Microbiology and teaching laboratories mix, steam, shake and store liquid media in one vessel. They need a 500 mL conical flask with a screw cap. Staff must see the contents and read a rough volume. They swirl the full flask by hand, about two circles a second, 25 mm across, then pour from it. The last drop must not run down the outside.

Closed, the flask must not leak when inverted. Loosened by a quarter turn, it must vent in the steriliser, where it stands at most half full. It is never heated shut and needs no pressure rating. Everything that touches the medium must come apart for washing without tools. The neck must accept the vent and port caps already in use, and the cap must fit the laboratory's media bottles.

| Item | Target or limit |
|---|---|
| Capacity | 500 mL, with at least 30 mL free to the brim |
| Widest diameter | 102 ±1 mm, for 500 mL shaker clamps |
| Height, closed | 185 mm at most |
| Mass, empty and closed | 320 g at most |
| Neck and cap thread | GL 45 to DIN 168-1, right-hand, 4 mm pitch |
| Mouth bore | 30 ±0.5 mm, for funnels and plugs |
| Scale | 50 mL steps from 100 to at least 400 mL, within 25 mL |
| Cap | off in 3 turns at most; closing torque 3.5 N m at most |
| Stability | does not tip on a 15° slope, empty or full |
| Sterilising | steam at 121 °C, repeatedly |
| Cleaning | detergent, bleach, 70% ethanol |
| Volume | 50,000 a year |
| Factory cost | 5 euros at most, complete |

The designer's answer:

**What the flask has to survive**

The mechanical loads are small. Filled, the flask weighs 0.28 + 0.50 = 0.78 kg, or 7.7 N, all carried by the fingers at the neck. Swirling adds 0.78 × (2π × 2)² × 0.0125 = 1.5 N sideways. Heat, chemicals and the spread of blown sizes decide more: steam at 121 °C, bleach and alkaline detergent, and a mouth that may measure anything from 29.5 to 30.5 mm.

**A clear wall that takes steam**

Polycarbonate is clear, but repeated steam and alkaline detergent degrade it. Polypropylene survives both but is milky. Glass is clear and bears both. A fully restrained 100 K step stresses soda-lime glass by about 70,000 × 0.000009 × 100 / 0.78 = 81 MPa. Borosilicate 3.3 sees 64,000 × 0.0000033 × 100 / 0.8 = 26 MPa, so the flask is borosilicate.

At 50,000 a year, ten minutes each on a glass lathe would take over 8,000 hours. The flask is therefore blown in a mould, with thread and lip formed in the neck ring, then annealed. Blowing asks for a round body, gradual changes of wall and no sharp inside corners.

**Fitting 500 mL between the clamp and the shelf**

The clamp fixes the base at 102 mm and the thread fixes the neck, so the cone's angle sets capacity and height. At a half-angle of 20° the flask holds less than 500 mL to the brim, even with its neck drawn out to the 185 mm limit. At 10° the cone alone needs 28 / tan 10° = 159 mm to reach a 46 mm neck, and the closed flask passes 200 mm. At 14.5° it stands 165 mm high. The 500 mL level lies about 116 mm up, below the neck, with about 45 mL free above it.

The heel has a 15 mm radius. The base is hollowed by 1.2 mm in three soft steps, so the flask stands on a ring out to 72 mm diameter and does not rock on a bulged centre.

The cone's wall is 2.4 mm and the base about 3.5 mm. Inside, the cone runs on past the outer neck and meets the 30 mm bore behind the thread. Apart from the bead, the glass thus thickens slowly to 6 mm under the thread root, which leaves less strain than one sudden step. A 48.5 mm bead above the 46 mm neck stops the fingers slipping.

**A seal for a mouth that varies by a millimetre**

A flat liner on the rim would seal, but it is another piece to buy and fit, with a crevice behind it. The cost aim counts against it. A cylindrical plug that fills a 30.5 mm bore must shrink 3.3% to enter one of 29.5 mm, and it stays in the bore when the cap is loosened by a quarter turn.

The cap instead carries a moulded conical lip, tapering from 31.6 to 29.6 mm at 30° to the axis. It wedges into the mouth's 1.5 mm rounding and finds its own seat. As drawn, it overlaps the glass by 0.2 mm a side. That is 0.2 / tan 30° = 0.35 mm of travel, or the last 32° of turn, over which the torque climbs. I estimate 2.8 N m at the tight end, still to be tested.

A quarter turn back lifts the cap 1 mm. This opens 1 × tan 30° − 0.205 = 0.37 mm a side when cold. At 121 °C the lip grows 15.2 × 0.00014 × 100 = 0.21 mm a side, which leaves 0.16 mm for venting through the thread. But the loose cap also drops by the thread's axial play, and 0.16 / tan 30° = 0.28 mm of it shuts the gap. That play must be worked out from the thread's limits; if it is greater, the lip needs a blunter cone.

A wider mouth simply lets the cap run further. A bore of 30.5 mm takes 0.25 / tan 30° = 0.43 mm. A stop rib lands on the flat rim after 1 mm, so the lip cannot be driven in without limit. The skirt is then still about 2.6 mm clear of the neck bead.

**The cap**

Polypropylene bears 121 °C and the cleaning agents; high-density polyethylene melts too close to that temperature. The cap is injection moulded, gated in a dimple in the top and parted at the skirt's edge, and its threaded core unscrews. The wall behind the thread is about 2.5 mm and the crown under the dish 2.1 mm. The outside has 0.7° of draft.

The cap has 42 upright ribs, 0.8 mm proud, for wet or gloved hands: 2.8 N m at a radius of 25.8 mm is 109 N around the grip. The threads overlap by 10 mm, which at 4 mm pitch is 2.5 turns. Both threads are drawn as plain 45 mm cylinders; their form follows DIN 168-1.

**Breaking off the last drop**

Water wets glass and clings to a rounded, fire-smooth rim. A rolled glass lip cannot have a thin edge, and it must still pass inside the cap's thread. A separate polypropylene pour ring can do both. Its top starts level with the rim and rises 0.15 mm to a 0.4 mm edge at 41.5 mm diameter. That is inside the neck thread's 42 mm root, so a cap thread that clears the root clears the ring.

The ring snaps over a 38 mm glass lip into a 37.1 mm groove and rests on a shoulder 5 mm below the rim. A continuous bead would force the whole circle outward. Four lengths of 15° catch just as deep, 0.45 mm, while the 0.5 mm wall between them flexes. Gaps 0.8 mm high between the feet drain the groove and take a thumbnail for peeling the ring off.

The ring is injection moulded in an easy-flowing grade, pin-gated in one foot. The mould halves meet at the crest of the snap lengths inside and at the pouring edge outside, so nothing is undercut.

**A scale that follows the cone**

Eight ticks mark 100 to 450 mL, the full hundreds longer. Each stands where the inside shape holds its volume, so the spacing grows from about 7 mm at the bottom to 16 mm at the top. Figures 5.2 mm high name the full hundreds, each with its foot level with its tick. Without them, anyone who takes the lowest tick for 50 mL reads 50 mL wrong, twice the 25 mL allowed. Ticks and figures are white enamel, printed and fired after annealing, because cuts would score the glass. They are drawn 0.2 mm proud to be legible; the real film is far thinner.

**Putting it together**

No finished parts are bought in.

1. Blow, anneal and print the flask. Gauge thread, bore and every body's width, scrap any body outside 101 to 103 mm, and check the scale by weighing water.
2. Press the ring over the lip, flared edge up, until it snaps.
3. Screw on the cap until its lip is tight, and test samples upside down.

**Check against the brief**

- Capacity: met as drawn, about 45 mL free. A body 1 mm under width leaves only about 30 mL, and a wall 0.1 mm thicker takes nearly 4 mL more, so that end is to be tested by weighing water. If it falls short, the flask must grow taller, for which the height limit leaves 20 mm.
- Diameter: 102 mm as drawn. Blown sizes can scatter by 1 to 2%, so ±1 mm is to be tested by gauging. As 2% is 2 mm, some bodies can fail, so each one is gauged and any outside 101 to 103 mm is scrapped, at a cost still to be worked out.
- Height: met, 165 mm, or 165.4 mm when the lip seats high in a 29.5 mm bore.
- Mass: met, 280 g.
- Thread and bore: drawn at 45 × 4 mm and 30 mm; to be tested by gauging, and with the laboratory's own caps and bottles.
- Scale: range and steps met, with figures at the full hundreds; the 25 mL accuracy is to be tested.
- Turns: met, 2.5, and 2.75 with the cap down on its stop.
- Closing torque: to be tested; estimate 2.8 N m.
- Stability: met. Even with the centre of mass at half height, it tips only at atan(36 / 82.5) = 23.6°.
- Inverted leak, venting and last drop: to be tested.
- Steam and cleaning agents: materials chosen for them; repeated cycles to be tested.
- Washing without tools: to be tested. Pulled straight, the ring may need 70 N or more; peeling should need far less.
- Volume: not shown. Blowing and moulding both suit 50,000 a year, but cycle times and scrap rate must still come from the makers.
- Cost: not costed; prices for all three pieces, scrap included, are to be set against the 5 euros before release. The moulded-in seal, the mould-blown body and a cap shared with media bottles serve it.

Three weak spots stay open. At 121 °C the ring grows 18.9 × 0.00014 × 100 = 0.26 mm a side and sits loose, with 0.19 mm of catch left, or 0.03 mm on one side if it slides across. If steaming frees it, the catch must be deeper. A lip that has set by 0.3 mm a side, in the widest bore, uses 0.95 mm of the 1 mm reserve. The real set must be measured after repeated steaming; a greater one needs a longer cone and a shorter stop rib. And the cap is no pressure relief: it must be loose in the steriliser and tightened only when cold. It needs a moulded warning, which isn't in the model yet.

design.py (build123d, millimetres) builds the pieces and their assembly, and ends with product, the parts list, where each made piece names the folder of its shop programs. Its other words: bodies: what moves as one, the first standing still; joints: a tree, each at 0 in the pose drawn; after: joints that move first; holds_by: the pair that keeps a setting, or hand, or load; flexible: thin and springy; stops: copies that meet at the end of a range; order: each copy with the way it comes from, and how far; show: about six seconds of the product at work; comes_out: pulls right out; bends: pressed aside as the other moves; yearly: how many are made in a year; spec: the ratings, loads, sizes and flows of such a product; fills: oil, gas, sand, potting or vacuum in a vessel, not drawn.

FILE: design.py
from math import cbrt, cos, pi, radians, tan

from build123d import *


# GL45 to DIN 168-1: right hand, one start; neck and cap are both drawn plain at the major diameter
THREAD_D, PITCH, ROOT_D, BORE_D = 45, 4, 42, 30
THREAD_TOP, THREAD_END = 6.5, 20  # below the rim

# Flask; the neck is tooled hot and stays fire-smooth, and cap and ring take up its scatter
BODY_D, HEIGHT, HEEL_R, CONE_ANGLE = 102, 165, 15, 14.5
WALL, BASE_WALL, MOUTH_R = 2.4, 3.5, 1.5
BASE_RINGS, BASE_STEP, BASE_RAMP = (9, 19, 29), 0.4, 3  # the base is hollowed in three soft steps
NECK_D, NECK_BLEND = 46, 25
BEAD_D, BEAD_Z, BEAD_H = 48.5, 133.5, 6
LIP_D, LIP_H, LIP_EDGE, LIP_RAMP, GROOVE_D, SHOULDER = 38, 1.4, 0.5, 1.4, 37.1, 5  # seat of the pour ring

MARKS = range(100, 451, 50)
SCALE_AT, LONG_TICK, SHORT_TICK = -77, 19, 10
TICK_W, TICK_RELIEF = 0.8, 0.2  # enamel printed on the unbroken wall; drawn thicker than its film so that it can be read
FIGURE_W, FIGURE_STEP = 2.2, 3.8  # figures at the full hundreds, between the middles of their strokes
FIGURES = {  # the path of each, 1 wide and 2 high
    "0": [(0, 0), (1, 0), (1, 2), (0, 2), (0, 0)],
    "1": [(1, 0), (1, 2)],
    "2": [(0, 2), (1, 2), (1, 1), (0, 1), (0, 0), (1, 0)],
    "3": [(0, 2), (1, 2), (1, 1), (0, 1), (1, 1), (1, 0), (0, 0)],
    "4": [(0, 2), (0, 1), (1, 1), (1, 2), (1, 0)],
}

# Cap; z = 0 is its ceiling
CAP_D, CAP_H, BAND_H, SKIRT_D, DRAFT = 54, 26, 6.5, 50, 0.7
RIBS, RIB_R, RIB_HIGH, RIB_DROP = 42, 1.3, 0.8, 0.7
RECESS_D, RECESS_DEPTH, DISH_D, DISH_DEPTH, GATE_D, GATE_DEPTH = 42, 0.3, 30, 1.1, 4, 0.4
CAP_DEPTH, HEADROOM, CAP_THREAD_END = 23.6, 2, 18.5  # GL45: the ceiling above the skirt's edge, the rim and the thread's end
LEAD_IN_D, CROWN_WALL = 48, 2.1  # skirt's mouth, and wall under the dish
# The seal is a conical lip that the thread wedges into the rounded mouth, with lip and crown as the spring; drawn free, 0.2 a side into the glass.
# It seats in bores of 29.5 to 30.5: a wider mouth, or a lip that has set, only lets the cap run further. A quarter turn back vents it
SEAL_D, SEAL_NOSE_D, SEAL_H, SEAL_LAND, SEAL_ANGLE = 31.6, 29.6, 3.8, 0.4, 30
STOP_D, STOP_W, RESERVE = 35.4, 1.2, 1  # a rib that lands on the rim once the lip's reserve of travel is used up

# Pour ring; z = 0 is its foot. It clears the crests of the cap's thread, hugs the lip, and rises from the rim's level to its edge
RING_D, RING_BORE, RING_WALL, RING_EDGE, RING_RISE = 41.5, 37.8, 0.5, 0.4, 0.15
# Its snap bead is in short lengths, each on a foot; between them the wall gives, and a gap drains the groove and takes a thumbnail
BARBS, BARB_ARC, BARB_LAND, GAP_ARC, GAP_H = 4, 15, 0.3, 70, 0.8

CAP_TOP = CAP_H - CAP_DEPTH
CEILING_Z = HEIGHT - CAP_TOP
RIM_Z = CEILING_Z - HEADROOM
SLOPE, LEAN = tan(radians(CONE_ANGLE)), tan(radians(DRAFT))
BAND_Z, DISH_Z = BAND_H - CAP_DEPTH, CAP_TOP - DISH_DEPTH
SEAL_CONE_H = (SEAL_D - SEAL_NOSE_D) / 2 / tan(radians(SEAL_ANGLE))
RING_H, BARB_Z = SHOULDER + RING_RISE, SHOULDER - LIP_H - LIP_RAMP
CAP_LIFT, RING_LIFT = 40, 6
FREE = (CAP_THREAD_END - HEADROOM - THREAD_TOP) / PITCH * 360  # the threads part here
OFF = CAP_LIFT / PITCH * 360  # the cap stands clear of neck and ring


def cone_r(z, depth=0):
    """Radius of the cone at height z, so deep under its outer face."""
    return BODY_D / 2 - HEEL_R + (HEEL_R - depth) / cos(radians(CONE_ANGLE)) - (z - HEEL_R) * SLOPE


def cone_z(r, depth=0):
    return (cone_r(0, depth) - r) / SLOPE


# Profiles, as rows of (r, z, corner radius)
PUSH_UP = len(BASE_RINGS) * BASE_STEP
FLASK_OUTSIDE = [
    (0, PUSH_UP, 0),
    *[(r + k * BASE_RAMP, PUSH_UP - (i + k) * BASE_STEP, 10) for i, r in enumerate(BASE_RINGS) for k in (0, 1)],
    (cone_r(0), 0, HEEL_R),  # heel
    (NECK_D / 2, cone_z(NECK_D / 2), NECK_BLEND),
    (NECK_D / 2, BEAD_Z - BEAD_H / 2, 1),  # bead
    (BEAD_D / 2, BEAD_Z - BEAD_H / 4, 2),
    (BEAD_D / 2, BEAD_Z + BEAD_H / 4, 2),
    (ROOT_D / 2, BEAD_Z + BEAD_H * 2 / 3, 2),
    (ROOT_D / 2, RIM_Z - THREAD_END - 1.5, 1),  # thread
    (THREAD_D / 2, RIM_Z - THREAD_END, 0),
    (THREAD_D / 2, RIM_Z - THREAD_TOP, 0),
    (ROOT_D / 2, RIM_Z - SHOULDER, 0.5),  # shoulder, groove and lip for the ring
    (GROOVE_D / 2, RIM_Z - SHOULDER, 0.4),
    (GROOVE_D / 2, RIM_Z - LIP_H - LIP_RAMP, 1),
    (LIP_D / 2, RIM_Z - LIP_H, 1),
    (LIP_D / 2, RIM_Z, LIP_EDGE),
]
FLASK_INSIDE = [
    (0, PUSH_UP + BASE_WALL, 0),  # the floor follows the hollow base
    (BASE_RINGS[0], PUSH_UP + BASE_WALL, 50),
    (BASE_RINGS[-1] + BASE_RAMP, BASE_WALL, 50),
    (cone_r(BASE_WALL, WALL), BASE_WALL, HEEL_R - WALL),
    (BORE_D / 2, cone_z(BORE_D / 2, WALL), NECK_BLEND),  # the cone runs on into the neck, so the wall thickens slowly
    (BORE_D / 2, RIM_Z, MOUTH_R),
]
CAP_OUTSIDE = [
    (0, DISH_Z - GATE_DEPTH, 0),  # dimple for the gate
    (GATE_D / 2 - GATE_DEPTH, DISH_Z - GATE_DEPTH, 0),
    (GATE_D / 2, DISH_Z, 0),
    (DISH_D / 2 - 1.5, DISH_Z, 4),  # dish, in a shallow recess
    (DISH_D / 2, CAP_TOP - RECESS_DEPTH, 0),
    (RECESS_D / 2 - 1, CAP_TOP - RECESS_DEPTH, 2),
    (RECESS_D / 2, CAP_TOP, 0),
    (SKIRT_D / 2, CAP_TOP, 0.8),  # skirt and band
    (SKIRT_D / 2 + (CAP_TOP - BAND_Z) * LEAN, BAND_Z, 0.5),
    (CAP_D / 2 - BAND_H * LEAN, BAND_Z, 0.8),
    (CAP_D / 2, -CAP_DEPTH, 0),
]
CAP_INSIDE = [
    (LEAD_IN_D / 2 + 0.6, -CAP_DEPTH, 0),  # lead-in
    (LEAD_IN_D / 2, -CAP_DEPTH + 0.6, 0),
    (LEAD_IN_D / 2 - 0.1, -CAP_THREAD_END - 2, 1),
    (THREAD_D / 2, -CAP_THREAD_END, 0),  # thread
    (THREAD_D / 2, 0, 0.8),
    ((STOP_D + STOP_W) / 2 + 0.1, 0, 0.5),  # stop
    ((STOP_D + STOP_W) / 2, RESERVE - HEADROOM, 0.3),
    ((STOP_D - STOP_W) / 2, RESERVE - HEADROOM, 0.3),
    ((STOP_D - STOP_W) / 2 - 0.1, 0, 0.45),
    (SEAL_D / 2 + 0.05, 0, 0.45),  # sealing lip
    (SEAL_D / 2, SEAL_CONE_H - SEAL_H, 0.5),
    (SEAL_NOSE_D / 2, -SEAL_H, 0),
    (SEAL_NOSE_D / 2 - SEAL_LAND, -SEAL_H, 0),
    (SEAL_NOSE_D / 2 - SEAL_LAND - 0.05, DISH_Z - CROWN_WALL, 0.8),
    (0, DISH_Z - CROWN_WALL, 0),
]
RING = [
    (RING_BORE / 2 + RING_WALL, 0, 0),
    (RING_BORE / 2 + RING_WALL, RING_H - RING_EDGE - 0.8, 1),  # flare
    (RING_D / 2, RING_H - RING_EDGE, 0),
    (RING_D / 2 - 0.05, RING_H, 0),  # pouring edge
    (RING_BORE / 2, SHOULDER, 0),
    (RING_BORE / 2, 0, 0),
]
BARB = [
    (LIP_D / 2, BARB_Z + LIP_RAMP, 0),  # it lies on the ramp under the lip
    (GROOVE_D / 2, BARB_Z, 0),
    (GROOVE_D / 2, BARB_Z - BARB_LAND, 0),
    (RING_BORE / 2, 0, 0),  # long lead-in
    ((RING_BORE + RING_WALL) / 2, BARB_Z, 0),
]


def section(rows):
    """The closed profile, with its corners rounded."""
    with BuildSketch() as sketch:
        with BuildLine():
            FilletPolyline([row[:2] for row in rows], radius=[row[2] for row in rows], close=True)
        make_face()
    return sketch.face()


def level(millilitres):
    """Height of that volume in the flask: what the heel holds, then a frustum of the cone."""
    z = 1.5 * HEEL_R
    with BuildPart() as heel:
        with BuildSketch(Plane.XZ):
            add(section([*FLASK_INSIDE[:4], (cone_r(z, WALL), z, 0), (0, z, 0)]))
        revolve(axis=Axis.Z)
    r = cbrt(cone_r(z, WALL) ** 3 - 3 * SLOPE * (1000 * millilitres - heel.part.volume) / pi)
    return round(cone_z(r, WALL), 1)


LEVELS = {volume: level(volume) for volume in MARKS}
SPINE_LOW, SPINE_HIGH = min(LEVELS.values()) - TICK_W / 2, max(LEVELS.values()) + TICK_W / 2


def stroke(low, high):
    """Corners of an enamel stroke, in a plane through the axis."""
    return [(cone_r(low, WALL / 2), low), (cone_r(low, -TICK_RELIEF), low), (cone_r(high, -TICK_RELIEF), high), (cone_r(high, WALL / 2), high)]


def make_figures():
    """The scale's figures, cut from a layer of enamel that follows the cone."""
    with BuildPart() as figures:
        with BuildSketch(Plane.XZ):
            for volume, z in LEVELS.items():
                if volume % 100:
                    continue
                for place, digit in enumerate(str(volume)):
                    left = (place - 1) * FIGURE_STEP - FIGURE_W / 2
                    path = FIGURES[digit]
                    for (x1, y1), (x2, y2) in zip(path, path[1:]):
                        with Locations((left + (x1 + x2) / 2 * FIGURE_W, z + (y1 + y2) / 2 * FIGURE_W)):
                            Rectangle(abs(x2 - x1) * FIGURE_W + TICK_W, abs(y2 - y1) * FIGURE_W + TICK_W)
        extrude(amount=BODY_D)
        with BuildSketch(Plane.XZ):
            Polygon(*stroke(SPINE_LOW - TICK_W, SPINE_HIGH), align=None)
        revolve(axis=Axis.Z, mode=Mode.INTERSECT)
    return figures.solids()


def make_flask():
    figures = make_figures()
    scale_plane = Plane.XZ.rotated((0, 0, SCALE_AT))
    with BuildPart() as flask:
        with BuildSketch(Plane.XZ):
            add(section(FLASK_OUTSIDE + FLASK_INSIDE[::-1]))
        revolve(axis=Axis.Z)
        with BuildSketch(scale_plane):
            Polygon(*stroke(SPINE_LOW, SPINE_HIGH), align=None)
        extrude(amount=TICK_W)
        for volume, z in LEVELS.items():
            with BuildSketch(scale_plane):
                Polygon(*stroke(z - TICK_W / 2, z + TICK_W / 2), align=None)
            revolve(axis=Axis.Z, revolution_arc=SHORT_TICK if volume % 100 else LONG_TICK)
        add(figures)
    return flask.part


def make_cap():
    with BuildPart() as rib:
        Cylinder(RIB_R, CAP_TOP - BAND_Z, align=(Align.CENTER, Align.CENTER, Align.MAX))
        fillet(rib.edges().sort_by(Axis.Z)[-1], RIB_HIGH)
    with BuildPart() as cap:
        with BuildSketch(Plane.XZ):
            add(section(CAP_OUTSIDE + CAP_INSIDE))
        revolve(axis=Axis.Z)
        # Grip ribs, partly sunk in the skirt and leaning with its draft
        with PolarLocations(SKIRT_D / 2 + RIB_HIGH - RIB_R, RIBS):
            add(Location((0, 0, CAP_TOP - RIB_DROP), (0, -DRAFT, 0)) * rib.part)
    return cap.part


def make_pour_ring():
    with BuildPart() as barb:
        with BuildSketch(Plane.XZ):
            add(section(BARB))
        revolve(axis=Axis.Z, revolution_arc=BARB_ARC)
    with BuildPart() as gap:
        with BuildSketch(Plane.XZ), Locations((RING_BORE / 2, 0)):
            Rectangle(4 * RING_WALL, 2 * GAP_H)
        revolve(axis=Axis.Z, revolution_arc=GAP_ARC)
    with BuildPart() as ring:
        with BuildSketch(Plane.XZ):
            add(section(RING))
        revolve(axis=Axis.Z)
        with PolarLocations(0, BARBS, start_angle=-BARB_ARC / 2):
            add(barb.part)
        with PolarLocations(0, BARBS, start_angle=(360 / BARBS - GAP_ARC) / 2):
            add(gap.part, mode=Mode.SUBTRACT)
    return ring.part


if __name__ == "__main__":
    assembly = Compound(children=[
        Location((0, 0, 0)) * make_flask(),  # Flask-1
        Location((0, 0, RIM_Z - SHOULDER)) * make_pour_ring(),  # Pour ring-1
        Location((0, 0, CEILING_Z)) * make_cap(),  # Cap-1
    ])

NECK_THREAD = {"male": True, "d": THREAD_D, "pitch": PITCH, "from": [0, 0, RIM_Z - THREAD_TOP], "to": [0, 0, RIM_Z - THREAD_END]}
CAP_THREAD = {"male": False, "d": THREAD_D, "pitch": PITCH, "from": [0, 0, -CAP_THREAD_END], "to": [0, 0, 0]}
UP, MOUTH = [0, 0, 1], [0, 0, RIM_Z]
CAP_PAIR, RING_PAIR = ["Cap-1", "Flask-1"], ["Pour ring-1", "Flask-1"]
ON_CAP = {"joint": "cap", "grip": "Cap-1", "at": [SKIRT_D / 2 + RIB_HIGH, 0, CEILING_Z + BAND_Z / 2], "hold": "Flask-1", "by": [CAP_PAIR], "source": "worked"}
ON_RING = {"joint": "ring", "grip": "Pour ring-1", "at": [RING_D / 2, 0, RIM_Z], "hold": "Flask-1", "by": [RING_PAIR], "source": "worked"}
ON_NECK = {"mate": "bench", "grip": "Flask-1", "at": [NECK_D / 2, 0, BEAD_Z - BEAD_H], "source": "worked"}

product = {
    "name": "Conical flask 500 mL with GL45 screw cap",
    "yearly": 50000,
    "pieces": {
        "Flask": {"folder": "flask", "material": "borosilicate glass 3.3", "finish": "clear", "threads": [NECK_THREAD]},
        "Pour ring": {"folder": "pour_ring", "material": "PP medical", "finish": "clear", "flexible": True},
        "Cap": {"folder": "cap", "material": "PP medical", "finish": "#33409a plastic", "threads": [CAP_THREAD]},
    },
    "bodies": {"flask": ["Flask-1"], "ring": ["Pour ring-1"], "cap": ["Cap-1"]},
    "joints": [
        # The thread ends at FREE
        {"name": "cap", "type": "screw", "on": "flask", "moves": "cap", "at": MOUTH, "axis": UP, "pitch": PITCH,
         "range": [0, OFF], "comes_out": True, "holds_by": CAP_PAIR},
        # The ring is a snap fit over the lip; for washing a thumb peels it off from one edge, here a straight slide
        {"name": "ring", "type": "slide", "on": "flask", "moves": "ring", "at": MOUTH, "axis": UP,
         "range": [0, RING_LIFT], "comes_out": True, "after": {"cap": OFF}, "holds_by": RING_PAIR},
    ],
    "stops": [{"joint": "cap", "at": 0, "between": CAP_PAIR}, {"joint": "ring", "at": 0, "between": RING_PAIR}],
    "bends": [RING_PAIR],
    "order": [
        {"put": ["Flask-1"]},
        {"put": ["Pour ring-1"], "from": UP, "travel": RING_LIFT},
        {"put": ["Cap-1"], "from": UP, "travel": CAP_LIFT},
    ],
    "show": [
        {"move": {"cap": FREE}, "seconds": 2}, {"move": {"cap": OFF}, "seconds": 1.2},
        {"move": {"cap": FREE}, "seconds": 1.2}, {"move": {"cap": 0}, "seconds": 2},
    ],
    "fills": [{"in": "Flask-1", "of": "water", "litres": 0.5}],  # in use; it is sold empty
    "spec": {
        "size": [BODY_D, BODY_D, HEIGHT],
        "grams": 780,  # filled; 280 empty
        "mates": [["Flask-1", "GL45 neck"], ["Cap-1", "GL45 cap"]],
        "wetted": ["Flask-1", "Pour ring-1", "Cap-1"],
        "meets": ["water", "ethanol", "bleach", "autoclave"],
        "range_c": [0, 121],
        "flows": [{"of": "water", "bar": 0, "in": [0, 0, BEAD_Z], "out": [0, 0, HEIGHT + 2], "open": {"cap": OFF}, "shut": {"cap": 0}, "bore": BORE_D}],  # no pressure rating: steamed half full at most, with the cap loose
        "acts": [
            # The cap runs free until the lip meets the mouth, 32 degrees before it is tight; from there the hand sets the squeeze
            {"act": "screw cap open", **ON_CAP, "from": 0, "to": FREE, "curve": [[0, 1600], [16, 800], [32, 5], [FREE, 5]]},
            {"act": "screw cap close", **ON_CAP, "from": FREE, "to": 0, "curve": [[FREE, 5], [32, 5], [16, 1400], [0, 2800]]},
            {"act": "lift", **ON_NECK, "by": ["weight"], "curve": [[0, 0], [1, 2.7], [100, 2.7]]},  # empty; 7.6 N filled
            # Filled and free in the hand, with no joint: mm round a 25 mm circle at 2 Hz, and degrees of tilt with the cap off
            {"act": "swirl", **ON_NECK, "by": ["weight", "circling liquid"], "curve": [[0, 7.6], [10, 7.8], [80, 7.8]]},
            {"act": "pour", **ON_NECK, "by": ["weight", "liquid running out"], "curve": [[0, 7.5], [60, 7.5], [75, 6.2], [90, 3.9], [110, 2.6]]},
            {"act": "pour ring off", **ON_RING, "from": 0, "to": RING_LIFT, "curve": [[0, 35], [1.2, 70], [1.6, 55], [2.6, 45], [3.4, 10], [SHOULDER, 0], [RING_LIFT, 0]]},
            {"act": "pour ring on", **ON_RING, "from": RING_LIFT, "to": 0, "curve": [[RING_LIFT, 0], [SHOULDER, 0], [2.8, 60], [1.6, 55], [1, 30], [0, 35]]},
        ],
    },
}
